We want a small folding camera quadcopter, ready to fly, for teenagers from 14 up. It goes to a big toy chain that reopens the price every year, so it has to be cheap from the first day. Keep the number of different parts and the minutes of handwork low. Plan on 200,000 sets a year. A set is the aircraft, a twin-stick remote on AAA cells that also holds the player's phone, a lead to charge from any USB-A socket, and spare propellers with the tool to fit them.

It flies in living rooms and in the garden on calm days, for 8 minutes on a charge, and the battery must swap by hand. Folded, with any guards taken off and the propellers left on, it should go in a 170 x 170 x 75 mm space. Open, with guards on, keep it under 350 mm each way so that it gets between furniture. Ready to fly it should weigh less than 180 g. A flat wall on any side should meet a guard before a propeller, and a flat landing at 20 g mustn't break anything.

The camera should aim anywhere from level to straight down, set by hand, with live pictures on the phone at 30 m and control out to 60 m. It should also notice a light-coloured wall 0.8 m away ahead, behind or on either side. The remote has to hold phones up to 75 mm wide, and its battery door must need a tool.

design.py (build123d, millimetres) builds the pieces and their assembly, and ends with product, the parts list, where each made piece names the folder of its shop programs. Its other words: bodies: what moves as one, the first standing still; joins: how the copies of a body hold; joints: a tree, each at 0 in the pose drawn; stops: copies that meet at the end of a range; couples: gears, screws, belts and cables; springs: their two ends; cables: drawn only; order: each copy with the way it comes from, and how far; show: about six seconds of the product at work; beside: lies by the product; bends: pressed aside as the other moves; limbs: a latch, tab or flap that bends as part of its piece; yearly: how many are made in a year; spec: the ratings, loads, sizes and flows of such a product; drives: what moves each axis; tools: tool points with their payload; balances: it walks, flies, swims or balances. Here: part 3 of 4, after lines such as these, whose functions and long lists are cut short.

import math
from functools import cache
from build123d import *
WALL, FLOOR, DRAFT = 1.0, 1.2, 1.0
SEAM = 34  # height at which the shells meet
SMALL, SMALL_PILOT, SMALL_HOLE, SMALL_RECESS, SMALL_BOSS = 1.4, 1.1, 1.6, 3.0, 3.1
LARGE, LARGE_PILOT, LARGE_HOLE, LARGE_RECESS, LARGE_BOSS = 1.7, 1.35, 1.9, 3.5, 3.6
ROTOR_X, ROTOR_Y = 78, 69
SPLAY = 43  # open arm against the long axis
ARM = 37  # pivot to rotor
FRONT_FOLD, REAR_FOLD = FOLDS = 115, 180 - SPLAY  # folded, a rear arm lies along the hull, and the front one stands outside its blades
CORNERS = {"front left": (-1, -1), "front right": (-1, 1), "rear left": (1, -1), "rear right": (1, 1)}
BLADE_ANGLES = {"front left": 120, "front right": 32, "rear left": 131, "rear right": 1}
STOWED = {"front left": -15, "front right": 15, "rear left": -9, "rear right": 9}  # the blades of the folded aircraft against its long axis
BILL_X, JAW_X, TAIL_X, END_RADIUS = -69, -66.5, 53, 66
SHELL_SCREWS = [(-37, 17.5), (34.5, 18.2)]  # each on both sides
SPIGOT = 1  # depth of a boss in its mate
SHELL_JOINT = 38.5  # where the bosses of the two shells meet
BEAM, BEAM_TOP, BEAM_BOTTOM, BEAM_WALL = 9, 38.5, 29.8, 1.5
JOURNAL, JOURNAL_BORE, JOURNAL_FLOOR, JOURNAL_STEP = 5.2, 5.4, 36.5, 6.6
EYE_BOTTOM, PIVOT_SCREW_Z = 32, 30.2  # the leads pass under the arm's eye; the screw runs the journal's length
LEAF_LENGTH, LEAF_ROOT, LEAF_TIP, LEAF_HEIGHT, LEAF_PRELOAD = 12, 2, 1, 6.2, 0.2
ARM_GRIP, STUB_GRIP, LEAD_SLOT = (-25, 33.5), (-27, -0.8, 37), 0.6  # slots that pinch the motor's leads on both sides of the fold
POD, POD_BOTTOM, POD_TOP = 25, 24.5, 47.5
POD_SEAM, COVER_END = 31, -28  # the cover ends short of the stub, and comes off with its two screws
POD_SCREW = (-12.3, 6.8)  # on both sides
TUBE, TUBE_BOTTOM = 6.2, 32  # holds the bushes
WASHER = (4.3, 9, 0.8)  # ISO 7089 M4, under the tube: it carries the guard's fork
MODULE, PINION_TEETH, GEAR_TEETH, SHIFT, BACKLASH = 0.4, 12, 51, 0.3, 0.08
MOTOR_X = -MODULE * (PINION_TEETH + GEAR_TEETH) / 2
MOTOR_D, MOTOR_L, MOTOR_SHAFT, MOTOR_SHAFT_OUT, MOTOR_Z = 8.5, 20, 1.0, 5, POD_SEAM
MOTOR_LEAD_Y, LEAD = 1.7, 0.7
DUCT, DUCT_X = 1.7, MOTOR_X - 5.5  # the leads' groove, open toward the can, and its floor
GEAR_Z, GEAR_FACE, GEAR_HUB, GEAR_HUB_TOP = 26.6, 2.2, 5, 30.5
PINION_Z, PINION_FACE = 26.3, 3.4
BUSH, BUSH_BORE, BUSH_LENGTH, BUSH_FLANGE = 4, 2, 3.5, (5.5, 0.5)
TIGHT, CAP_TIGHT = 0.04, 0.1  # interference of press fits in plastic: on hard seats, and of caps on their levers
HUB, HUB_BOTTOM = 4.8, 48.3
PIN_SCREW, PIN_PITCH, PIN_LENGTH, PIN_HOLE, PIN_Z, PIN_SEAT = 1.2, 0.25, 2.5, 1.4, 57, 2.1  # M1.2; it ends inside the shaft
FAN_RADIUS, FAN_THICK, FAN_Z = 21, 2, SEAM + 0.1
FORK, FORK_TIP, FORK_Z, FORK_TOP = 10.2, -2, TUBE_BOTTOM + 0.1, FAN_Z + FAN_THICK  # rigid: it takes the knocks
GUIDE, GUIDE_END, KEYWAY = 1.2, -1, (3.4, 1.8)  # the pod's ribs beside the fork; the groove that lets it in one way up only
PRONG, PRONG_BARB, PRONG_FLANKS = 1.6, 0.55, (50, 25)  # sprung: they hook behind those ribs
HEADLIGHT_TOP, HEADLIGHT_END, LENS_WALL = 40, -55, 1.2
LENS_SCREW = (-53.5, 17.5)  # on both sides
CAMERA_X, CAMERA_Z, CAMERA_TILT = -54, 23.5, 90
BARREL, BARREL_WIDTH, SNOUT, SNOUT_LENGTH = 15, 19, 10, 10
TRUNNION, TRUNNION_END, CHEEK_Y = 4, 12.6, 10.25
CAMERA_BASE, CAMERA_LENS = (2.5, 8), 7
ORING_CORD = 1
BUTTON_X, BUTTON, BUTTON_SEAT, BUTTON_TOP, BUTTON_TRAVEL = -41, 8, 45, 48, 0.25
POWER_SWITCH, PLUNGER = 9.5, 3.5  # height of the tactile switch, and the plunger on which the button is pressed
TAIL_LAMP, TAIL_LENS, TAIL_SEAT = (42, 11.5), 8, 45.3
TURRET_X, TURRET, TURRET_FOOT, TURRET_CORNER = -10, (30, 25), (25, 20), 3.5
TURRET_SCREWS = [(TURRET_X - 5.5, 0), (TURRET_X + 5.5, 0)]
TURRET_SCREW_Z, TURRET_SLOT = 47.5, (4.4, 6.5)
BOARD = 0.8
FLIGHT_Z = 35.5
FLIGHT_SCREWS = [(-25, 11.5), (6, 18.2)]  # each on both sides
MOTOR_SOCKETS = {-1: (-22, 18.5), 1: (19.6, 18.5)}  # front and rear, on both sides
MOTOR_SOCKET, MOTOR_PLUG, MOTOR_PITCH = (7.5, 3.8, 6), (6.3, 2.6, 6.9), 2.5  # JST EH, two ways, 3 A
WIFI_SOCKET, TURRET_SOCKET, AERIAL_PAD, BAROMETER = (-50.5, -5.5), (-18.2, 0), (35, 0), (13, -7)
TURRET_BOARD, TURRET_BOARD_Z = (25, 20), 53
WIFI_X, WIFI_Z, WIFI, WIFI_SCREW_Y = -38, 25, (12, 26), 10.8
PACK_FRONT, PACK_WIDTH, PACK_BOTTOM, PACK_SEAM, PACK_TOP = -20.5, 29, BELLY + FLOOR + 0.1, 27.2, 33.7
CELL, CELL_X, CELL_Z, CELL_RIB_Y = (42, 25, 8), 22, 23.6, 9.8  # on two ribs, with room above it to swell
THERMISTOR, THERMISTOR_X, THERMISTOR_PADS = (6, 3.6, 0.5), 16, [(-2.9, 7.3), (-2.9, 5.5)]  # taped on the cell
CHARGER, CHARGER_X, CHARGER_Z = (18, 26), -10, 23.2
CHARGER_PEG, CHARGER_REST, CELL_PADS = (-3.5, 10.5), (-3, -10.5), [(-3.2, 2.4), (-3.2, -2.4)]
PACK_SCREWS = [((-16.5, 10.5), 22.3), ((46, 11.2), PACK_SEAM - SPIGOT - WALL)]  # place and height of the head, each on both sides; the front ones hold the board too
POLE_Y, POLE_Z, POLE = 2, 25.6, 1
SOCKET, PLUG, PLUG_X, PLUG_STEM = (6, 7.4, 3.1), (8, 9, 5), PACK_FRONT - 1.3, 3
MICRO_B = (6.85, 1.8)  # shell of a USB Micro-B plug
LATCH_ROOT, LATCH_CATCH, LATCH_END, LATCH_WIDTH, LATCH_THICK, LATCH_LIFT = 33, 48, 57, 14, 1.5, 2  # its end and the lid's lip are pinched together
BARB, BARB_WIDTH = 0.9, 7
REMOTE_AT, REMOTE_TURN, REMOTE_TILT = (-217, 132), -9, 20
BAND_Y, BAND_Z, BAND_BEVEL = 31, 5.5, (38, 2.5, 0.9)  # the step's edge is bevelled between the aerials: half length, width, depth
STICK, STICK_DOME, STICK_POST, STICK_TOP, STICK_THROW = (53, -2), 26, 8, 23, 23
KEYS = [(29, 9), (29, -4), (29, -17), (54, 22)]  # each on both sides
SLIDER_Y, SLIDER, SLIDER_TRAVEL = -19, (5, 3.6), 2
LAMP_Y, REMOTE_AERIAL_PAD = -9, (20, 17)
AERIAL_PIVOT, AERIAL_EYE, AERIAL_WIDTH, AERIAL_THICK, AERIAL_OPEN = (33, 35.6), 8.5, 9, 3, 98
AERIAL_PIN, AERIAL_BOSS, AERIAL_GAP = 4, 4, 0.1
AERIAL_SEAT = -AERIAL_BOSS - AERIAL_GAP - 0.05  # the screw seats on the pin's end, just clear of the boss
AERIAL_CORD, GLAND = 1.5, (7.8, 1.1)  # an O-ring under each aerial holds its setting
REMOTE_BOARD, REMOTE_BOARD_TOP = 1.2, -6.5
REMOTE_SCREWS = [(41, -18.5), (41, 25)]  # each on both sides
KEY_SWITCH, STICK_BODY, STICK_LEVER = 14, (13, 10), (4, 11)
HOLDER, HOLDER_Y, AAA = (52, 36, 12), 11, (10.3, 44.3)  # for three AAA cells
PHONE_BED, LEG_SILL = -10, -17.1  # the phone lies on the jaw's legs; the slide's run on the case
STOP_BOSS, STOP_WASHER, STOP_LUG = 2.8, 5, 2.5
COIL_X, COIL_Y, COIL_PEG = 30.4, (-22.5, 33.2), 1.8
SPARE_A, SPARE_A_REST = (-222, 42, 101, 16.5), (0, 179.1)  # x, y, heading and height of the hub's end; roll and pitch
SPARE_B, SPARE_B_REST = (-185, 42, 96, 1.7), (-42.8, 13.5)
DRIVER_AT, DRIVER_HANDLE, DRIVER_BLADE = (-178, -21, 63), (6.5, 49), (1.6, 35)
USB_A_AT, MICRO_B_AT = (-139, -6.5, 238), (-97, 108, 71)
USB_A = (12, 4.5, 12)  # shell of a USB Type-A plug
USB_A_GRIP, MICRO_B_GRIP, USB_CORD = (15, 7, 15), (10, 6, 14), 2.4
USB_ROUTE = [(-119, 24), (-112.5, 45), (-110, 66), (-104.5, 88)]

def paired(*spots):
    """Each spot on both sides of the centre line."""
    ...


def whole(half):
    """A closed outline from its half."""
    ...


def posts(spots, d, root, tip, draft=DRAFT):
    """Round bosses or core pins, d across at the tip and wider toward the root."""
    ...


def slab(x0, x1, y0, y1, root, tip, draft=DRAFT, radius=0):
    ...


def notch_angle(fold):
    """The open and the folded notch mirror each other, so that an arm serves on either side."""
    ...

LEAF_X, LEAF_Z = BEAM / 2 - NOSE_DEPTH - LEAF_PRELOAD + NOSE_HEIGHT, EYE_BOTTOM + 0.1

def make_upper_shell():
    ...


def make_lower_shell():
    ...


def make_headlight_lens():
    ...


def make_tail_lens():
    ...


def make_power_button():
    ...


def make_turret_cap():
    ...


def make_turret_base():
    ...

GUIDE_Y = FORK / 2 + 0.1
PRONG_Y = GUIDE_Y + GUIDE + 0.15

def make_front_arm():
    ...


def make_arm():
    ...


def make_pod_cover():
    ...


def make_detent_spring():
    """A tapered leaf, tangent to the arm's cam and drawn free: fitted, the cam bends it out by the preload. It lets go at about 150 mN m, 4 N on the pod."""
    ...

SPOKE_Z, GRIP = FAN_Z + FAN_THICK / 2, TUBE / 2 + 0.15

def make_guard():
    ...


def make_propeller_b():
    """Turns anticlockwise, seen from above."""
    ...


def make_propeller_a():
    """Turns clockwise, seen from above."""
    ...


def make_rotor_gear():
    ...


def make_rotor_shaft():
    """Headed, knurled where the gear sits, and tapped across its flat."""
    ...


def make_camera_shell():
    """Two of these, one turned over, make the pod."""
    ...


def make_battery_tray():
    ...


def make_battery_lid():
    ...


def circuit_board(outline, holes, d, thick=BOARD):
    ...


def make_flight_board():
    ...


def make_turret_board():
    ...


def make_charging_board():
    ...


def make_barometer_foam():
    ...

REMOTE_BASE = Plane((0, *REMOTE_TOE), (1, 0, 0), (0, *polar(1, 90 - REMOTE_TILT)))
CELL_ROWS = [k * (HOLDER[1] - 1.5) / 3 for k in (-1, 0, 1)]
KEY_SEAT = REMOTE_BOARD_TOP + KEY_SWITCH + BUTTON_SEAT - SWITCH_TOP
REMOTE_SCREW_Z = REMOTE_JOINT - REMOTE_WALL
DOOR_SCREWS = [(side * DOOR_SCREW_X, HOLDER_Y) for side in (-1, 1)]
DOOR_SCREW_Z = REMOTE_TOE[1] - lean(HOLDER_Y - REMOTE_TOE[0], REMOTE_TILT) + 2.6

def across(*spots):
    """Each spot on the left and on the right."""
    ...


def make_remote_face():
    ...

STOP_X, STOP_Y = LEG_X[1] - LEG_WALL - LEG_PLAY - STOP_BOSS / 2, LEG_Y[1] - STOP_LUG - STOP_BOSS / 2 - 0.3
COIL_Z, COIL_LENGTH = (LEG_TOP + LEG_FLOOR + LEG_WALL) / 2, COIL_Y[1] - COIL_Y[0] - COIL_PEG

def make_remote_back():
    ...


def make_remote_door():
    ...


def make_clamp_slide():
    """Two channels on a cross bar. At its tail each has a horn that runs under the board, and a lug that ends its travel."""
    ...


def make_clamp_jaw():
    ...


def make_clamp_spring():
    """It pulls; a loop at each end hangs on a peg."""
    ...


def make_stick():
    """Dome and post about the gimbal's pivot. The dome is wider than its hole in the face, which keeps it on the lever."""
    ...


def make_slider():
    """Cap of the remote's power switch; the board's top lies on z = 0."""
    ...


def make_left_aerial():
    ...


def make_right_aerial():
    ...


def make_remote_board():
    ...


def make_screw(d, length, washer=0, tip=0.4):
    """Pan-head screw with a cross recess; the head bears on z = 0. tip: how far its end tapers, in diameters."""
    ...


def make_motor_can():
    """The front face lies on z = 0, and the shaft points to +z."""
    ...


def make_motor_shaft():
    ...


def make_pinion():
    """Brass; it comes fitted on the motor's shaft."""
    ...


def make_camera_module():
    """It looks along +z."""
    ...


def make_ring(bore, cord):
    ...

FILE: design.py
def make_bush():
    """Oil-filled sintered bronze; the flange's inner face lies on z = 0."""
    outer, bore, (flange, thick) = BUSH / 2, BUSH_BORE / 2, BUSH_FLANGE
    with BuildPart() as bush:
        with BuildSketch(Plane.XZ):
            Polygon((bore + 0.2, -thick), (flange / 2, -thick), (flange / 2, 0), (outer, 0), (outer, BUSH_LENGTH - 0.3), (outer - 0.2, BUSH_LENGTH), (bore + 0.2, BUSH_LENGTH),
                    (bore, BUSH_LENGTH - 0.2), (bore, 0.2 - thick), align=None)
        revolve(axis=Axis.Z)
    return bush.part


def make_washer():
    bore, d, thick = WASHER
    with BuildPart() as washer:
        add(posts([(0, 0)], d, 0, thick, 0))
        add(posts([(0, 0)], bore, 0, thick, 0), mode=Mode.SUBTRACT)
    return washer.part


def make_wifi_board():
    with BuildPart() as module:
        add(circuit_board(whole([(-WIFI[0] / 2, WIFI[1] / 2), (WIFI[0] / 2, WIFI[1] / 2)]), paired((0, WIFI_SCREW_Y)), SMALL_HOLE))
        add(slab(-2, 5, -7.5, 7.5, BOARD, BOARD + 2, 0, 0.4))  # shield can
        add(slab(-5.8, -3, -4.5, 4.5, BOARD, BOARD + 1.2, 0))  # socket of the flat cable
    return module.part


def make_battery_plug():
    """Right-angled, for a board; two pointed poles, 4 mm apart. The face that meets the socket lies on x = 0."""
    with BuildPart() as pin:
        with BuildSketch():
            Polygon((0, 0), (5.5, 0), (5.5, 0.15), (4.8, POLE / 2), (0, POLE / 2), align=None)
        revolve(axis=Axis.X)
    with BuildPart() as plug:
        add(slab(-PLUG[0], 0, -PLUG[1] / 2, PLUG[1] / 2, -PLUG[2] / 2, PLUG[2] / 2, 0))
        add(slab(-PLUG[0], PLUG_STEM - PLUG[0], -PLUG[1] / 2, PLUG[1] / 2, 0, FLIGHT_Z - POLE_Z, 0))
        chamfer(plug.edges().group_by(Axis.Z)[0], 0.5)
        with Locations(*paired((0, POLE_Y))):
            add(pin.part)
    return plug.part


def make_battery_socket():
    """Each mouth is a funnel of twice the pin's size."""
    with BuildPart() as bore:
        with BuildSketch():
            Polygon((0, 0), (SOCKET[0] - 1, 0), (SOCKET[0] - 1, POLE / 2), (0.8, POLE / 2), (0, POLE), align=None)
        revolve(axis=Axis.X)
    with BuildPart() as socket:
        add(slab(0, SOCKET[0], -SOCKET[1] / 2, SOCKET[1] / 2, 0, SOCKET[2], 0))
        with Locations(*[(0, y, POLE_Z - CHARGER_Z - BOARD) for y in (POLE_Y, -POLE_Y)]):
            add(bore.part, mode=Mode.SUBTRACT)
    return socket.part


def make_motor_socket():
    """Shrouded, with a slot for the plug's key; its walls grip the plug. The board's top lies on z = 0. Its pins are left off."""
    (long, wide, high), grip = MOTOR_SOCKET, (MOTOR_PLUG[1] - TIGHT) / 2
    with BuildPart() as socket:
        add(slab(-long / 2, long / 2, -wide / 2, wide / 2, 0, high, 0))
        add(slab(-MOTOR_PLUG[0] / 2, MOTOR_PLUG[0] / 2, -grip, grip, high, 1.2, 0), mode=Mode.SUBTRACT)
        add(slab(-1.1, 1.1, 0, wide, high, 2.5, 0), mode=Mode.SUBTRACT)
    return socket.part


def make_motor_plug():
    """It comes crimped on the motor's leads."""
    long, wide, high = MOTOR_PLUG
    with BuildPart() as plug:
        add(slab(-long / 2, long / 2, -wide / 2, wide / 2, 1.2, 1.2 + high, 0))
        chamfer(plug.edges().group_by(Axis.Z)[0], 0.3)
        add(slab(-1, 1, 0, MOTOR_SOCKET[1] / 2, 2.8, 1.2 + high, 0))
    return plug.part


def make_thermistor():
    with BuildPart() as film:
        add(slab(-THERMISTOR[0] / 2, THERMISTOR[0] / 2, -THERMISTOR[1] / 2, THERMISTOR[1] / 2, 0, THERMISTOR[2], 0, 1))
    return film.part


def make_cell():
    with BuildPart() as cell:
        Box(*CELL)
        fillet(cell.edges().filter_by(Axis.X), 1.5)
    return cell.part


def make_switch_body():
    """Tactile switch 6 x 6 for surface mounting; the board's top lies on z = 0."""
    with BuildPart() as body:
        add(slab(-3, 3, -3, 3, 0, 3.5, 0))
        for y in (-2.25, 2.25):
            add(slab(-4.5, 4.5, y - 0.35, y + 0.35, 0, 0.3, 0))
        add(posts([(0, 0)], PLUNGER + 0.2, 3.5, 2.2, 0), mode=Mode.SUBTRACT)
    return body.part


def make_switch_plunger(high):
    with BuildPart() as plunger:
        add(posts([(0, 0)], PLUNGER, 2.7, high, 0))
        chamfer(plunger.edges().group_by(Axis.Z)[-1], 0.15)
    return plunger.part


def make_stick_unit():
    """Gimbal with two potentiometers and a centring spring; its pivot lies at the origin."""
    half, top = STICK_BODY[0] / 2, REMOTE_BOARD_TOP + STICK_BODY[1]
    with BuildPart() as unit:
        add(slab(-half, half, -half, half, REMOTE_BOARD_TOP, top, 0, 1))
        add(slab(-4.5, 4.5, half, half + 2.8, REMOTE_BOARD_TOP, top - 2, 0))
        add(slab(half, half + 2.8, -4.5, 4.5, REMOTE_BOARD_TOP, top - 2, 0))
        Sphere(3.55, mode=Mode.SUBTRACT)
        add(posts([(0, 0)], STICK_LEVER[0] + 1, top, 0, 34), mode=Mode.SUBTRACT)
    return unit.part


def make_stick_lever():
    with BuildPart() as lever:
        Sphere(3.5)
        add(posts([(0, 0)], STICK_LEVER[0], 0, STICK_LEVER[1], 0))
        chamfer(lever.edges().group_by(Axis.Z)[-1], 0.3)
    return lever.part


def make_slide_switch():
    """8.6 x 4.4; the board's top lies on z = 0."""
    with BuildPart() as switch:
        add(slab(-4.3, 4.3, -2.2, 2.2, 0, 4.7, 0))
        add(slab(-1 - SLIDER_TRAVEL / 2, 1 + SLIDER_TRAVEL / 2, -1.05, 1.05, 4.7, 2, 0), mode=Mode.SUBTRACT)
    return switch.part


def make_slide_lever():
    with BuildPart() as lever:
        add(slab(-1, 1, -1, 1, 2, 8.7, 0))
    return lever.part


def make_cell_holder():
    """Three AAA cells in series; its back lies on z = 0."""
    long, wide, high = HOLDER
    with BuildPart() as holder:
        add(slab(-long / 2, long / 2, -wide / 2, wide / 2, 0, high, 0, 1))
        with BuildPart(mode=Mode.SUBTRACT):
            for y in CELL_ROWS:
                add(slab(-long / 2 + 1.2, long / 2 - 1.2, y - AAA[0] / 2 - 0.15, y + AAA[0] / 2 + 0.15, high, 1, 0))
        with BuildSketch(Plane.YZ.offset(AAA[1] / 2)):  # springs and studs
            with Locations(*[(y, 1 + AAA[0] / 2) for y in CELL_ROWS]):
                Circle(2.5)
        ends = extrude(amount=long / 2 - AAA[1] / 2 - 1)
        mirror(ends, Plane.YZ)
    return holder.part


def make_aaa_cell():
    with BuildPart() as cell:
        add(posts([(0, 0)], AAA[0], 0, AAA[1] - 1.2, 0))
        chamfer(cell.edges().filter_by(GeomType.CIRCLE), 0.4)
        add(posts([(0, 0)], 3.7, AAA[1] - 1.2, AAA[1], 0))
    return cell.part


def make_driver_handle():
    d, long = DRIVER_HANDLE
    with BuildPart() as handle:
        with BuildSketch():
            Polygon((0, 0), (long, 0), (long, d / 2 - 1), (long - 2, d / 2), (long - 7, d / 2), (long - 10, d / 2 - 0.7), (long - 14, d / 2 - 0.7), (long - 18, d / 2), (1, d / 2), (0, d / 2 - 1), align=None)
            with Locations((long - 12, 0)):
                Rectangle(12, DRIVER_BLADE[0] / 2, align=Align.MIN, mode=Mode.SUBTRACT)
        revolve(axis=Axis.X)
    return handle.part


def make_driver_blade():
    d, long = DRIVER_BLADE
    with BuildPart() as blade:
        with BuildSketch():
            Polygon((-12, 0), (long, 0), (long, 0.2), (long - 1.5, d / 2), (-12, d / 2), align=None)
        revolve(axis=Axis.X)
    return blade.part


def make_plug_grip(wide, high, long):
    """Moulded on the cord, which leaves toward -x; it lies on z = 0."""
    with BuildPart() as grip:
        add(slab(-long, 0, -wide / 2, wide / 2, 0, high, 0))
        chamfer(grip.edges().filter_by(Axis.Z).group_by(Axis.X)[0], wide / 5)
        with Locations((-long - 2, 0, high / 2)):
            Cone(USB_CORD / 2 + 0.3, USB_CORD / 2 + 1.2, 4, rotation=(0, 90, 0))
    return grip.part


def make_plug_shell(wide, high, long):
    with BuildPart() as shell:
        with BuildSketch(Plane.YZ):
            RectangleRounded(wide, high, 0.5)
        extrude(amount=long)
        add(slab(long / 4, long, 0.3 - wide / 2, wide / 2 - 0.3, 0, high / 2 - 0.3, 0), mode=Mode.SUBTRACT)
        with Locations(*[(long / 2, side * wide * 0.23, high / 2) for side in (1, -1)]):  # latch windows
            Box(wide / 5, wide / 5, 0.8, mode=Mode.SUBTRACT)
    return shell.part


# Places

FLIP = Rot(180, 0, 0)
HANDS = {name: x * y for name, (x, y) in CORNERS.items()}  # 1: the arm folds anticlockwise and its rotor turns clockwise
FOLDED = {name: FOLDS[x > 0] for name, (x, _) in CORNERS.items()}
HEADINGS = {name: math.degrees(math.atan2(y * math.sin(math.radians(SPLAY)), x * math.cos(math.radians(SPLAY)))) for name, (x, y) in CORNERS.items()}
PODS = {name: Location((x * ROTOR_X, y * ROTOR_Y, 0), HEADINGS[name]) for name, (x, y) in CORNERS.items()}
STUBS = {name: pod * Pos(-ARM, 0, 0) for name, pod in PODS.items()}
ROTORS = {name: Location((x * ROTOR_X, y * ROTOR_Y, 0), BLADE_ANGLES[name]) for name, (x, y) in CORNERS.items()}
MOTORS = {name: pod * Pos(MOTOR_X, 0, MOTOR_Z) * FLIP for name, pod in PODS.items()}
CAMERA = Pos(CAMERA_X, 0, CAMERA_Z)
FLIGHT_TOP = FLIGHT_Z + BOARD
SOCKETS = {name: Location((MOTOR_SOCKETS[x][0], y * MOTOR_SOCKETS[x][1], FLIGHT_TOP), 90 + 90 * x) for name, (x, y) in CORNERS.items()}
SHAFTS = {name: rotor * Rot(0, 0, 90 + 90 * HANDS[name]) for name, rotor in ROTORS.items()}  # flat and screw toward -y
REMOTE = Location((*REMOTE_AT, REMOTE_BASE.to_local_coords(Vector()).Z), REMOTE_TURN) * Rot(REMOTE_TILT, 0, 0)
STICKS = [REMOTE * Pos(side * STICK[0], STICK[1], 0) for side in (-1, 1)]
KEY_PLACES = [REMOTE * Pos(x, y, REMOTE_BOARD_TOP) for x, y in across(*KEYS)]
AERIALS = [REMOTE * Pos(side * AERIAL_PIVOT[0], AERIAL_PIVOT[1], BAND_Z + AERIAL_GAP) * Rot(0, 0, 90 - side * (AERIAL_OPEN - 90)) for side in (-1, 1)]
SLIDER_PLACE = REMOTE * Pos(-SLIDER_TRAVEL / 2, SLIDER_Y, REMOTE_BOARD_TOP)
COILS = [REMOTE * Pos(x, y + COIL_PEG / 2, COIL_Z) * Rot(-90, 0, 0) for x, y in across((COIL_X, COIL_Y[0]))]
HOLDER_PLACE = REMOTE * Pos(0, HOLDER_Y, REMOTE_BOARD_TOP - REMOTE_BOARD) * FLIP


def lying(x, y, heading, z=0):
    return Location((x, y, z), heading)


DRIVER, USB_A_PLACE, MICRO_B_PLACE = lying(*DRIVER_AT, DRIVER_HANDLE[0] / 2), lying(*USB_A_AT), lying(*MICRO_B_AT) * Pos(MICRO_B_GRIP[2], 0, 0)

if __name__ == "__main__":
    front_arm, arm, cover, guard, spring, bush = make_front_arm(), make_arm(), make_pod_cover(), make_guard(), make_detent_spring(), make_bush()
    can, motor_shaft, pinion, gear, shaft = make_motor_can(), make_motor_shaft(), make_pinion(), make_rotor_gear(), make_rotor_shaft()
    propeller_a, propeller_b, camera_shell, ring, tail_lens = make_propeller_a(), make_propeller_b(), make_camera_shell(), make_ring(TRUNNION, ORING_CORD), make_tail_lens()
    small_screw, large_screw, long_screw, pin_screw = make_screw(SMALL, 4), make_screw(LARGE, 6), make_screw(SMALL, 10), make_screw(PIN_SCREW, PIN_LENGTH, tip=0.1)
    pack_screw, motor_socket, motor_plug = make_screw(SMALL, 5), make_motor_socket(), make_motor_plug()
    button, switch, key_plunger, stick, stick_unit, stick_lever = make_power_button(), make_switch_body(), make_switch_plunger(KEY_SWITCH), make_stick(), make_stick_unit(), make_stick_lever()
    aaa_cell, remote_screw, washer_screw, washer, aerial_ring = make_aaa_cell(), make_screw(LARGE, 8), make_screw(LARGE, 5, 5.5), make_washer(), make_ring(AERIAL_PIN, AERIAL_CORD)
    clamp_spring, stop_screw = make_clamp_spring(), make_screw(SMALL, 4, STOP_WASHER)
    assembly = Compound(children=[
        Location() * make_lower_shell(),  # Lower shell-1
        Location() * make_upper_shell(),  # Upper shell-1
        Location() * make_headlight_lens(),  # Headlight lens-1
        *[Pos(x, y, TAIL_SEAT) * tail_lens for x, y in paired(TAIL_LAMP)],  # Tail lens
        Pos(BUTTON_X, 0, BUTTON_SEAT) * button,  # Power button-1
        Location() * make_turret_base(),  # Turret base-1
        Location() * make_turret_cap(),  # Turret cap-1
        Pos(0, 0, TURRET_BOARD_Z) * make_turret_board(),  # Turret board-1
        *[Pos(x, y, TURRET_SCREW_Z) * FLIP * long_screw for x, y in TURRET_SCREWS],  # Turret screw
        Pos(0, 0, FLIGHT_Z) * make_flight_board(),  # Flight board-1
        Pos(*BAROMETER, FLIGHT_TOP) * make_barometer_foam(),  # Barometer foam-1
        Pos(BUTTON_X, 0, FLIGHT_TOP) * switch,  # Power switch-1
        Pos(BUTTON_X, 0, FLIGHT_TOP) * make_switch_plunger(POWER_SWITCH),  # Power switch plunger-1
        Pos(WIFI_X, 0, WIFI_Z) * make_wifi_board(),  # Wi-Fi board-1
        Pos(PLUG_X, 0, POLE_Z) * make_battery_plug(),  # Battery plug-1
        *[place * motor_socket for place in SOCKETS.values()],  # Motor socket
        *[place * motor_plug for place in SOCKETS.values()],  # Motor plug
        *[CAMERA * turn * camera_shell for turn in (Location(), FLIP)],  # Camera shell
        CAMERA * Rot(0, -90, 0) * make_camera_module(),  # Camera module-1
        *[CAMERA * Pos(0, side * (BARREL_WIDTH / 2 + CHEEK_Y) / 2, 0) * Rot(90, 0, 0) * ring for side in (1, -1)],  # Camera ring
        Location() * make_battery_tray(),  # Battery tray-1
        Location() * make_battery_lid(),  # Battery lid-1
        *[Pos(x, y, head) * FLIP * pack_screw for spot, head in PACK_SCREWS for x, y in paired(spot)],  # Pack screw
        Pos(CELL_X, 0, CELL_Z + CELL[2] / 2) * make_cell(),  # Cell-1
        Pos(THERMISTOR_X, 0, CELL_Z + CELL[2]) * make_thermistor(),  # Thermistor-1
        Pos(0, 0, CHARGER_Z) * make_charging_board(),  # Charging board-1
        Pos(PACK_FRONT, 0, CHARGER_Z + BOARD) * make_battery_socket(),  # Battery socket-1
        *[STUBS[c] * Pos(0, 0, LEAF_Z + LEAF_HEIGHT / 2) * Rot(90 - 90 * HANDS[c], 0, 0) * Rot(0, 0, -notch_angle(FOLDED[c])) * spring for c in CORNERS],  # Detent spring
        *[PODS[c] * front_arm for c in CORNERS if FOLDED[c] == FRONT_FOLD],  # Front arm
        *[PODS[c] * arm for c in CORNERS if FOLDED[c] == REAR_FOLD],  # Arm
        *[pod * cover for pod in PODS.values()],  # Pod cover
        *[pod * guard for pod in PODS.values()],  # Guard
        *[pod * seat * bush for pod in PODS.values() for seat in (Pos(0, 0, TUBE_BOTTOM - WASHER[2]), Pos(0, 0, POD_TOP) * FLIP)],  # Bush
        *[pod * Pos(0, 0, TUBE_BOTTOM - WASHER[2]) * washer for pod in PODS.values()],  # Fork washer
        *[place * can for place in MOTORS.values()],  # Motor
        *[place * motor_shaft for place in MOTORS.values()],  # Motor shaft
        *[pod * Pos(MOTOR_X, 0, PINION_Z) * pinion for pod in PODS.values()],  # Pinion
        *[pod * Pos(0, 0, GEAR_Z) * gear for pod in PODS.values()],  # Rotor gear
        *[place * Pos(0, 0, GEAR_Z) * shaft for place in SHAFTS.values()],  # Rotor shaft
        *[ROTORS[c] * propeller_a for c in CORNERS if HANDS[c] > 0],  # Propeller A
        *[ROTORS[c] * propeller_b for c in CORNERS if HANDS[c] < 0],  # Propeller B
        *[place * Pos(0, -PIN_SEAT, PIN_Z) * Rot(90, 0, 0) * pin_screw for place in SHAFTS.values()],  # Propeller screw
        *[pod * Pos(x, y, POD_SEAM - SPIGOT - WALL) * FLIP * small_screw for pod in PODS.values() for x, y in paired(POD_SCREW)],  # Cover screw
        *[stub * Pos(0, 0, PIVOT_SCREW_Z) * FLIP * long_screw for stub in STUBS.values()],  # Pivot screw
        *[Pos(x, y, SHELL_JOINT - SPIGOT - FLOOR) * FLIP * large_screw for x, y in paired(*SHELL_SCREWS)],  # Shell screw
        *[Pos(x, y, SEAM + LENS_WALL) * small_screw for x, y in paired(LENS_SCREW)],  # Lens screw
        *[Pos(x, y, FLIGHT_TOP) * small_screw for x, y in paired(*FLIGHT_SCREWS)],  # Board screw
        *[Pos(x, y, WIFI_Z + BOARD) * small_screw for x, y in paired((WIFI_X, WIFI_SCREW_Y))],  # Wi-Fi screw
        REMOTE * make_remote_back(),  # Remote back-1
        REMOTE * make_remote_face(),  # Remote face-1
        REMOTE * make_remote_door(),  # Remote door-1
        REMOTE * make_clamp_slide(),  # Clamp slide-1
        REMOTE * make_clamp_jaw(),  # Clamp jaw-1
        *[place * clamp_spring for place in COILS],  # Clamp spring
        *[REMOTE * Pos(x, y, LEG_SILL) * FLIP * stop_screw for x, y in across((STOP_X, STOP_Y))],  # Stop screw
        REMOTE * Pos(0, 0, REMOTE_BOARD_TOP - REMOTE_BOARD) * make_remote_board(),  # Remote board-1
        *[place * stick for place in STICKS],  # Stick
        *[place * stick_unit for place in STICKS],  # Stick unit
        *[place * stick_lever for place in STICKS],  # Stick lever
        *[place * Pos(0, 0, KEY_SEAT - REMOTE_BOARD_TOP) * button for place in KEY_PLACES],  # Remote key
        *[place * switch for place in KEY_PLACES],  # Key switch
        *[place * key_plunger for place in KEY_PLACES],  # Key plunger
        REMOTE * Pos(0, SLIDER_Y, REMOTE_BOARD_TOP) * make_slide_switch(),  # Slide switch-1
        SLIDER_PLACE * make_slide_lever(),  # Slide lever-1
        SLIDER_PLACE * make_slider(),  # Slider-1
        AERIALS[0] * make_left_aerial(),  # Left aerial-1
        AERIALS[1] * make_right_aerial(),  # Right aerial-1
        *[place * Pos(0, 0, -(GLAND[1] + AERIAL_GAP) / 2) * aerial_ring for place in AERIALS],  # Aerial ring
        *[place * Pos(0, 0, AERIAL_SEAT) * FLIP * washer_screw for place in AERIALS],  # Aerial screw
        HOLDER_PLACE * make_cell_holder(),  # Cell holder-1
        *[HOLDER_PLACE * Pos(0, y, 1 + AAA[0] / 2) * Rot(0, 180 * k - 90, 0) * Pos(0, 0, -AAA[1] / 2) * aaa_cell for k, y in enumerate(CELL_ROWS)],  # AAA cell
        *[REMOTE * Pos(x, y, REMOTE_SCREW_Z) * FLIP * remote_screw for x, y in across(*REMOTE_SCREWS)],  # Remote screw
        *[REMOTE * Pos(x, y, DOOR_SCREW_Z) * FLIP * large_screw for x, y in DOOR_SCREWS],  # Door screw

        lying(*SPARE_A) * Rot(*SPARE_A_REST, 0) * Pos(0, 0, -HUB_BOTTOM) * propeller_a,  # Propeller A-3
        lying(*SPARE_B) * Rot(*SPARE_B_REST, 0) * Pos(0, 0, -HUB_BOTTOM) * propeller_b,  # Propeller B-3
        DRIVER * make_driver_handle(),  # Screwdriver handle-1
        DRIVER * Pos(DRIVER_HANDLE[1], 0, 0) * make_driver_blade(),  # Screwdriver blade-1
        USB_A_PLACE * make_plug_grip(*USB_A_GRIP),  # USB-A grip-1
        USB_A_PLACE * Pos(0, 0, USB_A_GRIP[1] / 2) * make_plug_shell(*USB_A),  # USB-A shell-1
        MICRO_B_PLACE * make_plug_grip(*MICRO_B_GRIP),  # Micro-B grip-1
        MICRO_B_PLACE * Pos(0, 0, MICRO_B_GRIP[1] / 2) * make_plug_shell(*MICRO_B, 5.5),  # Micro-B shell-1
    ])


# The product

UP, DOWN = [0, 0, 1], [0, 0, -1]
BLACK, GLOSS = "#232327 plastic", "#18181b plastic"
RATIO = GEAR_TEETH / PINION_TEETH
MOTOR = f"coreless motor 8.5 x 20, 3.7 V, 53000 rpm, with a brass pinion of {PINION_TEETH} teeth, module {MODULE}, profile shift +{SHIFT}"
SWITCH = f"tactile switch 6 x 6 x {POWER_SWITCH}, surface mount, 1.6 N"


def washer_head(d, pitch, length, washer, grams):
    return {"bought": f"washer-head tapping screw {d} x {length}, washer {washer}", "material": "steel", "finish": "zinc steel", "grams": grams,
            "threads": [{"male": True, "d": d, "pitch": -pitch, "from": [0, 0, 0], "to": [0, 0, -length]}]}


def point(place, x=0, y=0, z=0):
    return [round(v, 3) for v in (place * Pos(x, y, z)).position]


def way(place, x=0, y=0, z=0):
    return [round(a - b, 4) for a, b in zip((place * Pos(x, y, z)).position, place.position)]


def copies(name, count, first=1):
    return [f"{name}-{k}" for k in range(first, first + count)]


def made(name, material, finish, **more):
    return {name: {"folder": name.lower().replace(" ", "_"), "material": material, "finish": finish, **more}}


def put(names, side=None, travel=30, **more):
    return {"put": [names] if isinstance(names, str) else names, **({"from": side, "travel": travel} if side else {}), **more}


def blades_to(corner, angle):
    """How far a rotor turns, in its own sense, until its blades lie at that angle."""
    return round(-HANDS[corner] * (angle - BLADE_ANGLES[corner]) % 180, 1)


def stowed(corner):
    """How far a rotor turns on its open arm, so that the fold brings its blades to their stowed angle."""
    return blades_to(corner, STOWED[corner] - HANDS[corner] * FOLDED[corner])


PROPELLERS = dict(zip(CORNERS, ["Propeller A-1", "Propeller B-1", "Propeller B-2", "Propeller A-2"]))
ARMS = dict(zip(CORNERS, [*copies("Front arm", 2), *copies("Arm", 2)]))
LATCH_BEND, PRONG_BEND, PRONG_ROOT, GUARD_PULL = 5.5, 3.2, 9.5, 20

bodies = {
    "airframe": [],
    "camera": [*copies("Camera shell", 2), "Camera module-1", *copies("Camera ring", 2)],
    "battery": ["Battery tray-1", "Battery lid-1", "Cell-1", "Thermistor-1", "Charging board-1", "Battery socket-1", *copies("Pack screw", 4)],
    "button": ["Power button-1", "Power switch plunger-1"],
}
joins = [
    ["Battery plug-1", "Flight board-1", "solder"], ["Barometer foam-1", "Flight board-1", "glue"], ["Power switch-1", "Flight board-1", "solder"], ["Power button-1", "Power switch plunger-1", "press"],
    *[[lens, "Upper shell-1", "glue"] for lens in copies("Tail lens", 2)],
    ["Camera shell-1", "Camera shell-2", "glue"], ["Camera module-1", "Camera shell-2", "glue"],
    ["Cell-1", "Battery tray-1", "glue"], ["Thermistor-1", "Cell-1", "glue"],
    ["Battery socket-1", "Charging board-1", "solder"],
]
joints = [
    {"name": "camera tilt", "type": "hinge", "on": "airframe", "moves": "camera", "at": point(CAMERA), "axis": [0, -1, 0], "range": [0, CAMERA_TILT], "holds_by": ["Camera ring-1", "Lower shell-1"]},
    {"name": "battery", "type": "slide", "on": "airframe", "moves": "battery", "at": [TAIL_X, 0, PACK_SEAM], "axis": [1, 0, 0], "range": [0, 76], "comes_out": True, "after": {"battery latch": LATCH_BEND}, "holds_by": ["Battery tray-1", "Lower shell-1"]},
    {"name": "power button", "type": "slide", "on": "airframe", "moves": "button", "at": [BUTTON_X, 0, BUTTON_TOP], "axis": DOWN, "range": [0, BUTTON_TRAVEL], "holds_by": ["Power switch plunger-1", "Power switch-1"]},
]
stops = [{"joint": "camera tilt", "at": 0, "between": ["Camera shell-2", "Lower shell-1"]}, {"joint": "camera tilt", "at": CAMERA_TILT, "between": ["Camera shell-1", "Headlight lens-1"]}]
limbs = [{"name": "battery latch", "of": "Battery tray-1", "box": [[LATCH_ROOT + 0.5, -LATCH_WIDTH / 2 - 0.3, PACK_BOTTOM - BARB - 0.2], [LATCH_END + 0.3, LATCH_WIDTH / 2 + 0.3, PACK_BOTTOM + LATCH_THICK + 0.2]],
          "at": [LATCH_ROOT, 0, PACK_BOTTOM + LATCH_THICK / 2], "axis": [0, -1, 0], "range": [0, LATCH_BEND]}]
couples, drives, bends, arm_groups = [], [], [], []
for n, corner in enumerate(CORNERS, 1):
    pod, hand, arm_copy = PODS[corner], HANDS[corner], ARMS[corner]
    front, rear = (c for c in CORNERS if CORNERS[c][1] == CORNERS[corner][1])
    bushes, cover_screws = copies("Bush", 2, 2 * n - 1), copies("Cover screw", 2, 2 * n - 1)
    bodies[f"{corner} arm"] = [arm_copy, f"Pod cover-{n}", f"Motor-{n}", f"Fork washer-{n}", *bushes, *cover_screws]
    bodies[f"{corner} rotor"] = [f"Rotor shaft-{n}", f"Rotor gear-{n}", PROPELLERS[corner], f"Propeller screw-{n}"]
    bodies[f"{corner} pinion"] = [f"Motor shaft-{n}", f"Pinion-{n}"]
    bodies[f"{corner} guard"] = [f"Guard-{n}"]
    joins += [[f"Motor-{n}", arm_copy, "press"], [f"Rotor gear-{n}", f"Rotor shaft-{n}", "press"], [f"Detent spring-{n}", "Lower shell-1", "press"], *[[b, arm_copy, "press"] for b in bushes],
              [f"Motor socket-{n}", "Flight board-1", "solder"], [f"Motor plug-{n}", f"Motor socket-{n}", "press"]]
    prongs = {f"{corner} prong {k}": side for k, side in enumerate((1, -1), 1)}
    for name, side in prongs.items():
        low, high = sorted(side * y for y in (GUIDE_Y + 0.3, PRONG_Y + PRONG + 0.2))
        limbs.append({"name": name, "of": f"Guard-{n}", "box": [[GUIDE_END - 4, low, FORK_Z - 0.2], [PRONG_ROOT - 0.3, high, FORK_TOP + 0.2]],
                      "at": point(pod, PRONG_ROOT, side * (PRONG_Y + PRONG / 2), FAN_Z), "axis": [0, 0, -side], "range": [0, PRONG_BEND]})
    # to stow a side: both guards off, both rotors turned nearly along their arms, then the rear arm, and the front arm last
    first = {**{f"{c} guard": GUARD_PULL for c in (front, rear)}, **{f"{c} rotor": stowed(c) for c in (front, rear)}, **({f"{rear} fold": REAR_FOLD} if corner == front else {})}
    joints += [
        {"name": f"{corner} fold", "type": "hinge", "on": "airframe", "moves": f"{corner} arm", "at": point(STUBS[corner], z=SEAM), "axis": [0, 0, hand], "range": [0, FOLDED[corner]],
         "holds_by": [f"Detent spring-{n}", arm_copy], "after": first},
        {"name": f"{corner} rotor", "type": "hinge", "on": f"{corner} arm", "moves": f"{corner} rotor", "at": point(pod, z=POD_TOP), "axis": [0, 0, -hand]},
        {"name": f"{corner} motor", "type": "hinge", "on": f"{corner} arm", "moves": f"{corner} pinion", "at": point(MOTORS[corner]), "axis": [0, 0, -hand]},
        {"name": f"{corner} guard", "type": "slide", "on": f"{corner} arm", "moves": f"{corner} guard", "at": point(pod, POD / 2, 0, SPOKE_Z), "axis": way(pod, 1), "range": [0, GUARD_PULL],
         "comes_out": True, "after": dict.fromkeys(prongs, PRONG_BEND), "holds_by": [f"Guard-{n}", arm_copy]},  # a pull of about 10 N spreads the barbs
    ]
    stops += [{"joint": f"{corner} fold", "at": at, "between": [arm_copy, "Lower shell-1"]} for at in (0, FOLDED[corner])]
    couples.append({"follows": f"{corner} motor", "drive": f"{corner} rotor", "ratio": -RATIO, "between": [f"Pinion-{n}", f"Rotor gear-{n}"]})
    drives.append({"joint": f"{corner} rotor", "by": [f"Motor-{n}", f"Motor shaft-{n}"], "rated": 0.0036, "peak": 0.005, "speed": 7500 * 6})  # at 3.7 V; 0.66 mN m an ampere: 1.6 A and 2.2 A, less idle current and gear loss
    bends.append([f"Detent spring-{n}", arm_copy])
    arm_groups += [
        {"group": f"shaft {n}", "steps": [put(f"Rotor shaft-{n}"), put(f"Rotor gear-{n}", UP, 40)]},
        {"group": f"arm {n}", "steps": [put(arm_copy), put(f"Fork washer-{n}", DOWN, 10), put(bushes[0], DOWN, 10), put(bushes[1], UP, 10),
                                        put([f"Motor-{n}", f"Motor shaft-{n}", f"Pinion-{n}"], DOWN), put(f"@shaft {n}", DOWN, 40), put(f"Pod cover-{n}", DOWN, 15), put(cover_screws, DOWN, 15)]},
    ]

order = [
    *arm_groups,
    {"group": "camera", "steps": [put("Camera shell-2"), put("Camera module-1", UP, 15), put("Camera shell-1", UP, 15), put("Camera ring-1", [0, 1, 0], 8), put("Camera ring-2", [0, -1, 0], 8)]},
    {"group": "flight board", "steps": [put("Flight board-1"), put(["Power switch-1", "Power switch plunger-1"], UP, 10), put(copies("Motor socket", 4), UP, 10), put("Battery plug-1", DOWN, 10),
                                        put("Barometer foam-1", UP, 10), put("Power button-1", UP, 10)]},
    {"group": "back", "steps": [put("Upper shell-1"), put(copies("Tail lens", 2), DOWN, 20), put("Turret base-1", UP, 15), put("Turret board-1", UP, 15), put("Turret cap-1", UP, 15), put(copies("Turret screw", 2), DOWN, 25)]},
    {"group": "charger", "steps": [put("Charging board-1"), put("Battery socket-1", UP, 10)]},  # the leads of cell and thermistor are soldered on here, in the open
    {"group": "pack", "steps": [put("Battery tray-1"), put("@charger", UP, 15), put("Cell-1", UP, 15), put("Thermistor-1", UP, 10), put("Battery lid-1", UP, 15), put(copies("Pack screw", 4), DOWN, 15)]},
    put("Lower shell-1"), put("Wi-Fi board-1", UP, 20), put(copies("Wi-Fi screw", 2), UP, 20),
    put("@camera", UP), put("Headlight lens-1", UP, 20), put(copies("Lens screw", 2), UP, 15),
    *[put(f"@arm {n}", UP, 45) for n in range(1, 5)], put(copies("Detent spring", 4), UP, 15),
    put("@flight board", UP, 20), put(copies("Board screw", 4), UP, 15), put(copies("Motor plug", 4), UP, 12), put("@back", UP),
    put(copies("Shell screw", 4), DOWN, 25), put(copies("Pivot screw", 4), DOWN, 20),
    put(list(PROPELLERS.values()), UP, 20),
    *[put(f"Propeller screw-{n}", way(SHAFTS[c], y=-1), 8) for n, c in enumerate(CORNERS, 1)],
    *[put(f"Guard-{n}", way(PODS[c], 1), 20) for n, c in enumerate(CORNERS, 1)],
    put("@pack", [1, 0, 0], 80),
]


def motor_lead(corner, pole):
    """From the brush cap down the duct, through the arm's grip, under its eye and round the journal, through a slack bight and the stub's grip to its plug. A full fold takes up 9 of the bight's 11 mm."""
    (sx, sy), hand, pod, stub, arm_body = CORNERS[corner], HANDS[corner], PODS[corner], STUBS[corner], f"{corner} arm"
    side, duct_x, cap = 1 - 2 * pole, DUCT_X + 0.6, MOTOR_Z + MOTOR_L - 0.4
    upper = 0.4 * side
    low, round_journal = (BEAM_BOTTOM + EYE_BOTTOM) / 2 + upper, -hand * (JOURNAL_STEP + LEAD + 0.3) / 2
    grip_x, grip_y, grip_z = STUB_GRIP
    inward, high = way(pod, -1), grip_z + upper
    x, y, z = point(SOCKETS[corner], -side * MOTOR_PITCH / 2, 0, MOTOR_PLUG[2] + 1.2)
    return {"d": LEAD, "finish": (("red", "blue") if hand > 0 else ("white", "black"))[pole] + " plastic", "through": [
        [arm_body, point(pod, MOTOR_X, side * MOTOR_LEAD_Y, cap), UP],
        [arm_body, point(pod, (MOTOR_X + duct_x) / 2, side * 1.1, cap + 3.2), inward],
        [arm_body, point(pod, duct_x, upper, cap), DOWN],
        [arm_body, point(pod, duct_x, upper, BEAM_TOP - BEAM_WALL), DOWN],
        [arm_body, point(pod, duct_x - 3.5, 0, ARM_GRIP[1] + upper), inward],
        [arm_body, point(pod, ARM_GRIP[0] - 1, 0, ARM_GRIP[1] + upper), inward],
        [arm_body, point(stub, 5.5, -hand * 1.2, low)],
        [arm_body, point(stub, 0, round_journal, low), inward],
        ["airframe", point(stub, -13, -hand * 5.4, low), inward],
        ["airframe", point(stub, -19, -hand * 5, low), inward],
        ["airframe", point(stub, -21.8, -hand * 1.5, low + 0.5), way(stub, y=hand)],
        ["airframe", point(stub, -21.8, hand * 3.4, low + 1), way(stub, y=hand)],
        ["airframe", point(stub, -21.8, hand * 6, SEAM + upper), UP],
        ["airframe", point(stub, -22.4, hand * 3, high), way(stub, y=-hand)],
        ["airframe", point(stub, grip_x + 1, hand * grip_y, high), inward],
        ["airframe", point(stub, grip_x - 1, hand * grip_y, high), inward],
        ["airframe", [x + sx * 4.4, y + sy * 2.4, z - 2], UP],
        ["airframe", [x + sx * 2.2, y + sy * 1.2, z + 2], [-sx, -sy / 2, 0]],
        ["airframe", [x, y, z], DOWN]]}


def video_core(offset):
    """One core of the Wi-Fi board's lead, round the edge of the flight board into its socket."""
    x, y = WIFI_SOCKET[0] + offset, WIFI_SOCKET[1]
    return {"d": LEAD, "finish": "grey plastic", "through": [
        ["airframe", [WIFI_X - 3.8 + offset, -8.6, WIFI_Z + BOARD], UP], ["airframe", [WIFI_X - 7.5 + offset, -12, SEAM - 2]], ["airframe", [x + 2, -13.6, FLIGHT_TOP + 0.4]],
        ["airframe", [x, y - 4.5, FLIGHT_TOP + 2], [0, 1, 0]], ["airframe", [x, y, FLIGHT_TOP + 0.5]]]}


def turret_core(y):
    """One core of the turret's lead, through the slot in the back, with a loop that lets it be plugged in while the shells are open."""
    loop_x, upper, lower = TURRET_X + 12, FLIGHT_TOP + 8.2, FLIGHT_TOP + 3.4
    return {"d": LEAD, "finish": "grey plastic", "through": [
        ["airframe", [TURRET_X, y, TURRET_BOARD_Z], DOWN], ["airframe", [TURRET_X, y, TURRET_SCREW_Z], DOWN], ["airframe", [TURRET_X + 3, y, upper], [1, 0, 0]], ["airframe", [loop_x, y, upper], [1, 0, 0]],
        ["airframe", [loop_x + 2.4, y, (upper + lower) / 2], DOWN], ["airframe", [loop_x, y, lower], [-1, 0, 0]], ["airframe", [TURRET_X + 2, y, lower], [-1, 0, 0]],
        ["airframe", [TURRET_SOCKET[0] + 2.8, y, FLIGHT_TOP + 7], [-1, 0, 0]], ["airframe", [TURRET_SOCKET[0], y, FLIGHT_TOP + 4], DOWN], ["airframe", [TURRET_SOCKET[0], y, FLIGHT_TOP], DOWN]]}


def cell_lead(pad, finish):
    """With a loop, so that it is soldered to the board before both go into the tray."""
    x, y = pad
    wide, z = math.copysign(6.5, y), CELL_Z + CELL[2] / 2 + 1.6
    return {"d": 1.2, "finish": finish, "through": [
        ["battery", [CELL_X - CELL[0] / 2, wide, z], [-1, 0, 0]], ["battery", [x - 5, wide + y / 3, z], [-1, 0, 0]], ["battery", [x - 8.6, (wide + y) / 2 - y / 4, z], [0, -y, 0]],
        ["battery", [x - 4, y / 2, z - 1], [1, 0, 0]], ["battery", [x, y, CHARGER_Z + BOARD], DOWN]]}


def thermistor_lead(pad, y):
    top = CELL_Z + CELL[2] + THERMISTOR[2] / 2 + 0.05
    return {"d": 0.4, "finish": "black plastic", "through": [
        ["battery", [THERMISTOR_X - THERMISTOR[0] / 2, y, top], [-1, 0, 0]], ["battery", [CELL_X - CELL[0] / 2, y + 3, top], [-1, 0, 0]], ["battery", [pad[0] + 1, y + 3.5, PACK_SEAM + 0.4]],
        ["battery", [*pad, CHARGER_Z + BOARD], DOWN]]}


# Rails:
#   cell, 3.7 V, 5 A hovering and 9.2 A at full throttle: cell > its two leads > protection on the charging board > socket > plug on the flight board
#   3.0 V, 70 mA: regulator on the flight board, latched on by the power button, for controller, inertial sensor, barometer, radio and turret
#   USB, 5 V, 0.3 A: charging lead > Micro-B socket > charger on the charging board, with the pack taken out; the thermistor on the cell, by two leads, stops it at 45 C
#   remote, 4.5 V, 30 mA: three AAA cells > slide switch > 3.0 V regulator on the remote board, for its controller, radio, sticks and lamp
# Loads:
#   each motor, 1.5 A hovering at 6200 rpm of its rotor, and 2.2 A at 7500 rpm, where the four lift 1.4 times the weight at 3.7 V (1.6 times on a fresh cell, with the pack held to 10 A): its own MOSFET (5 A) on the flight board,
#     by two leads through the arm and a keyed plug (3 A); a shunt of 20 milliohms under each MOSFET lets the controller cut a blocked rotor at 4 A within a millisecond, and hold the pack to 10 A
#   stop: the power button holds the controller in reset through a transistor, whatever its program does; the gates fall low and the latch lets go. A key of the remote stops the rotors too
#   Wi-Fi board, 0.3 A: the cell through a MOSFET, by a four-way lead; the camera hangs on it by a flat cable
#   turret, 10 mA: its own controller pulses four emitters at 38 kHz and reads four receivers; a three-way lead brings it 3.0 V and takes back its serial line
cables = [
    *[motor_lead(corner, pole) for corner in CORNERS for pole in (0, 1)],
    *[cell_lead(pad, finish) for pad, finish in zip(CELL_PADS, ("red plastic", "black plastic"))],
    *[thermistor_lead(pad, y) for pad, y in zip(THERMISTOR_PADS, (0.5, -0.5))],
    {"d": 0.2, "finish": "orange plastic", "through": [["camera", point(CAMERA, CAMERA_BASE[0], 0, 2), [0.6, 0, 0.8]], ["camera", point(CAMERA, 4.6, 0, 4.6), UP], ["camera", point(CAMERA, 4.6, 0, 7.5), UP],
                                                       ["airframe", [CAMERA_X + 6.3, 0, SEAM], [1, 0, 0]], ["airframe", [WIFI_X - 1, 0, SEAM - 2], DOWN], ["airframe", [WIFI_X - 5.8, 0, WIFI_Z + 4.6], [-1, 0, 0]],
                                                       ["airframe", [WIFI_X - 7.4, 0, WIFI_Z + 3], DOWN], ["airframe", [WIFI_X - 5.8, 0, WIFI_Z + BOARD + 0.6], [1, 0, 0]]]},  # flat, with a fold for the tilt
    *[video_core(k - 1.5) for k in range(4)],
    *[turret_core(y) for y in (-1, 0, 1)],
    {"d": 0.7, "finish": "white plastic", "through": [["airframe", [*AERIAL_PAD, FLIGHT_TOP], UP], ["airframe", [AERIAL_PAD[0] - 4, AERIAL_PAD[1], FLIGHT_TOP + 6], [-1, 0, 0]], ["airframe", [AERIAL_PAD[0] - 27, AERIAL_PAD[1], FLIGHT_TOP + 6], [-1, 0, 0]]]},  # quarter-wave aerial
    {"d": 0.7, "finish": "white plastic", "through": [["airframe", point(REMOTE, *REMOTE_AERIAL_PAD, REMOTE_BOARD_TOP), way(REMOTE, z=1)], ["airframe", point(REMOTE, REMOTE_AERIAL_PAD[0] - 2, 26, 1)], ["airframe", point(REMOTE, -2, 28, 1), way(REMOTE, -1)]]},  # the remote's
    {"d": USB_CORD, "finish": "black rubber", "through": [["airframe", point(USB_A_PLACE, -USB_A_GRIP[2] - 4, 0, USB_A_GRIP[1] / 2), way(USB_A_PLACE, -1)], *[["airframe", [x, y, USB_CORD / 2 + 0.2]] for x, y in USB_ROUTE],
                                                          ["airframe", point(MICRO_B_PLACE, -MICRO_B_GRIP[2] - 4, 0, MICRO_B_GRIP[1] / 2), way(MICRO_B_PLACE, 1)]]},
]

pieces = {
    **made("Lower shell", "ABS", BLACK), **made("Upper shell", "ABS", BLACK), **made("Headlight lens", "PC", "#d8dade plastic"), **made("Tail lens", "PC", "#f2c4c0 plastic"),
    **made("Power button", "ABS", GLOSS), **made("Turret base", "PC", "#0d0c10 plastic"), **made("Turret cap", "ABS", GLOSS),
    **made("Turret board", "FR4", "green"), **made("Flight board", "FR4", "green"), **made("Charging board", "FR4", "green"), **made("Barometer foam", "foam", "black foam"),
    **made("Camera shell", "ABS", GLOSS), **made("Battery tray", "ABS", BLACK), **made("Battery lid", "ABS", BLACK),
    **made("Detent spring", "acetal (POM)", "black plastic", flexible=True), **made("Front arm", "ABS", BLACK), **made("Arm", "ABS", BLACK), **made("Pod cover", "ABS", BLACK), **made("Guard", "PP", BLACK),
    **made("Rotor gear", "acetal (POM)", "white plastic"), **made("Rotor shaft", "stainless steel 304", "steel"),
    **made("Propeller A", "PP", BLACK), **made("Propeller B", "PP", BLACK),
    "Motor": {"bought": MOTOR, "material": "steel, nickel plated", "finish": "nickel", "grams": 5.3},
    "Motor shaft": {"bought": MOTOR, "material": "stainless steel", "finish": "steel", "grams": 0.18},
    "Pinion": {"bought": MOTOR, "material": "brass", "finish": "brass", "grams": 0.28},
    "Bush": {"bought": f"oil-filled sintered bronze bush {BUSH_BORE} x {BUSH} x {BUSH_LENGTH + BUSH_FLANGE[1]:g}, flange {BUSH_FLANGE[0]} x {BUSH_FLANGE[1]}", "material": "sintered bronze", "finish": "bronze", "grams": 0.28},
    "Fork washer": {"bought": "ISO7089 M4"},
    "Motor socket": {"bought": "shrouded header JST EH, 2 poles, upright, 3 A", "material": "PA6 and brass", "finish": "white plastic", "grams": 0.15},
    "Motor plug": {"bought": "keyed plug JST EH, 2 poles, 3 A", "material": "PA6 and brass", "finish": "white plastic", "grams": 0.15},
    "Thermistor": {"bought": "NTC thermistor 10k, B 3950, thin film, on two leads", "material": "ceramic in polyimide", "finish": "orange plastic", "grams": 0.05},
    "Power switch": {"bought": SWITCH, "material": "pa6", "finish": "black plastic", "grams": 0.25},
    "Power switch plunger": {"bought": SWITCH, "material": "pom", "finish": "grey plastic", "grams": 0.09},
    "Wi-Fi board": {"bought": "Wi-Fi video module 2.4 GHz with printed aerial, 3.7 V 1 W", "material": "FR4", "finish": "blue plastic", "grams": 1.8},
    "Camera module": {"bought": "camera module 720p with M7 lens, 2.8 V 0.1 W", "material": "plastic and glass", "finish": "black plastic", "grams": 0.8},
    "Camera ring": {"bought": f"ORING {TRUNNION}x{ORING_CORD}", "material": "rubber NBR", "finish": "black rubber"},
    "Battery plug": {"bought": "battery connector plug for a board, right-angled, 2 poles at 4 mm, 10 A", "material": "PA6 and brass", "finish": "black plastic", "grams": 0.9},
    "Battery socket": {"bought": "battery connector socket for a board, 2 poles at 4 mm, 10 A", "material": "PA6 and brass", "finish": "black plastic", "grams": 0.3},
    "Cell": {"bought": "lithium polymer pouch cell 802540, 3.7 V, 800 mAh, 25 C", "material": "cell in aluminium foil", "finish": "aluminium", "grams": 17},
    **{name: {"bought": f"TAPPING {SMALL}x4"} for name in ("Cover screw", "Lens screw", "Board screw", "Wi-Fi screw")},
    **{name: {"bought": f"TAPPING {SMALL}x10"} for name in ("Turret screw", "Pivot screw")},
    "Shell screw": {"bought": f"TAPPING {LARGE}x6"}, "Pack screw": {"bought": f"TAPPING {SMALL}x5"},
    "Propeller screw": {"bought": f"pan-head screw M{PIN_SCREW} x {PIN_LENGTH}, cross recess, with a locking patch", "material": "steel", "finish": "zinc steel", "grams": 0.05,
                        "threads": [{"male": True, "d": PIN_SCREW, "pitch": PIN_PITCH, "from": [0, 0, 0], "to": [0, 0, -PIN_LENGTH]}]},
}

# The remote and the accessories
OUT, IN = way(REMOTE, z=1), way(REMOTE, z=-1)
KEY_UNIT, STICK_UNIT, SLIDE_UNIT = f"tactile switch 6 x 6 x {KEY_SWITCH}, surface mount, 1.6 N", "thumb joystick, two 10k potentiometers, spring centred", "surface-mount slide switch SPDT, 8.6 x 4.4, 2 mm travel, square lever 2 x 4, 0.3 A"
SCREWDRIVER, CHARGING_LEAD = "cross-head screwdriver PH000", "charging lead, USB-A to Micro-B, 5 V 1 A"
pieces |= {
    **made("Remote back", "ABS", BLACK), **made("Remote face", "ABS", BLACK), **made("Remote door", "ABS", BLACK), **made("Remote board", "FR4", "yellow"),
    **made("Stick", "ABS", GLOSS), **made("Slider", "ABS", GLOSS), **made("Left aerial", "ABS", BLACK), **made("Right aerial", "ABS", BLACK),
    **made("Clamp slide", "ABS", BLACK), **made("Clamp jaw", "ABS", BLACK), **made("Clamp spring", "spring steel", "steel"),
    "Remote key": {**pieces["Power button"], "finish": BLACK},
    "Stick unit": {"bought": STICK_UNIT, "material": "steel and PA6", "finish": "zinc steel", "grams": 3.5}, "Stick lever": {"bought": STICK_UNIT, "material": "pom", "finish": "grey plastic", "grams": 0.4},
    "Key switch": {**pieces["Power switch"], "bought": KEY_UNIT}, "Key plunger": {**pieces["Power switch plunger"], "bought": KEY_UNIT, "grams": 0.15},
    "Slide switch": {"bought": SLIDE_UNIT, "material": "steel and PA6", "finish": "nickel", "grams": 0.4}, "Slide lever": {"bought": SLIDE_UNIT, "material": "pom", "finish": "black plastic", "grams": 0.04},
    "Cell holder": {"bought": "battery holder 3 x AAA, 52 x 36 x 12, solder pins, 4.5 V", "material": "PP and steel", "finish": "black plastic", "grams": 7}, "AAA cell": {"bought": "CELL AAA", "grams": 11.5},
    "Remote screw": {"bought": f"TAPPING {LARGE}x8"}, "Door screw": {"bought": f"TAPPING {LARGE}x6"},
    "Aerial screw": washer_head(LARGE, 0.65, 5, 5.5, 0.2), "Stop screw": washer_head(SMALL, 0.5, 4, STOP_WASHER, 0.14), "Aerial ring": {**pieces["Camera ring"], "bought": f"ORING {AERIAL_PIN}x{AERIAL_CORD}"},
    "Screwdriver handle": {"bought": SCREWDRIVER, "material": "PP", "finish": "black plastic", "grams": 1.3}, "Screwdriver blade": {"bought": SCREWDRIVER, "material": "steel", "finish": "nickel", "grams": 0.7},
    "USB-A grip": {"bought": CHARGING_LEAD, "material": "pvc", "finish": "black plastic", "grams": 2.5}, "USB-A shell": {"bought": CHARGING_LEAD, "material": "steel", "finish": "nickel", "grams": 1.3},
    "Micro-B grip": {"bought": CHARGING_LEAD + ", device end", "material": "pvc", "finish": "black plastic", "grams": 1.3}, "Micro-B shell": {"bought": CHARGING_LEAD + ", device end", "material": "steel", "finish": "nickel", "grams": 0.2},
}
beside = ["Remote back-1", "Propeller A-3", "Propeller B-3", "Screwdriver handle-1", "Screwdriver blade-1", "USB-A grip-1", "Micro-B grip-1"]
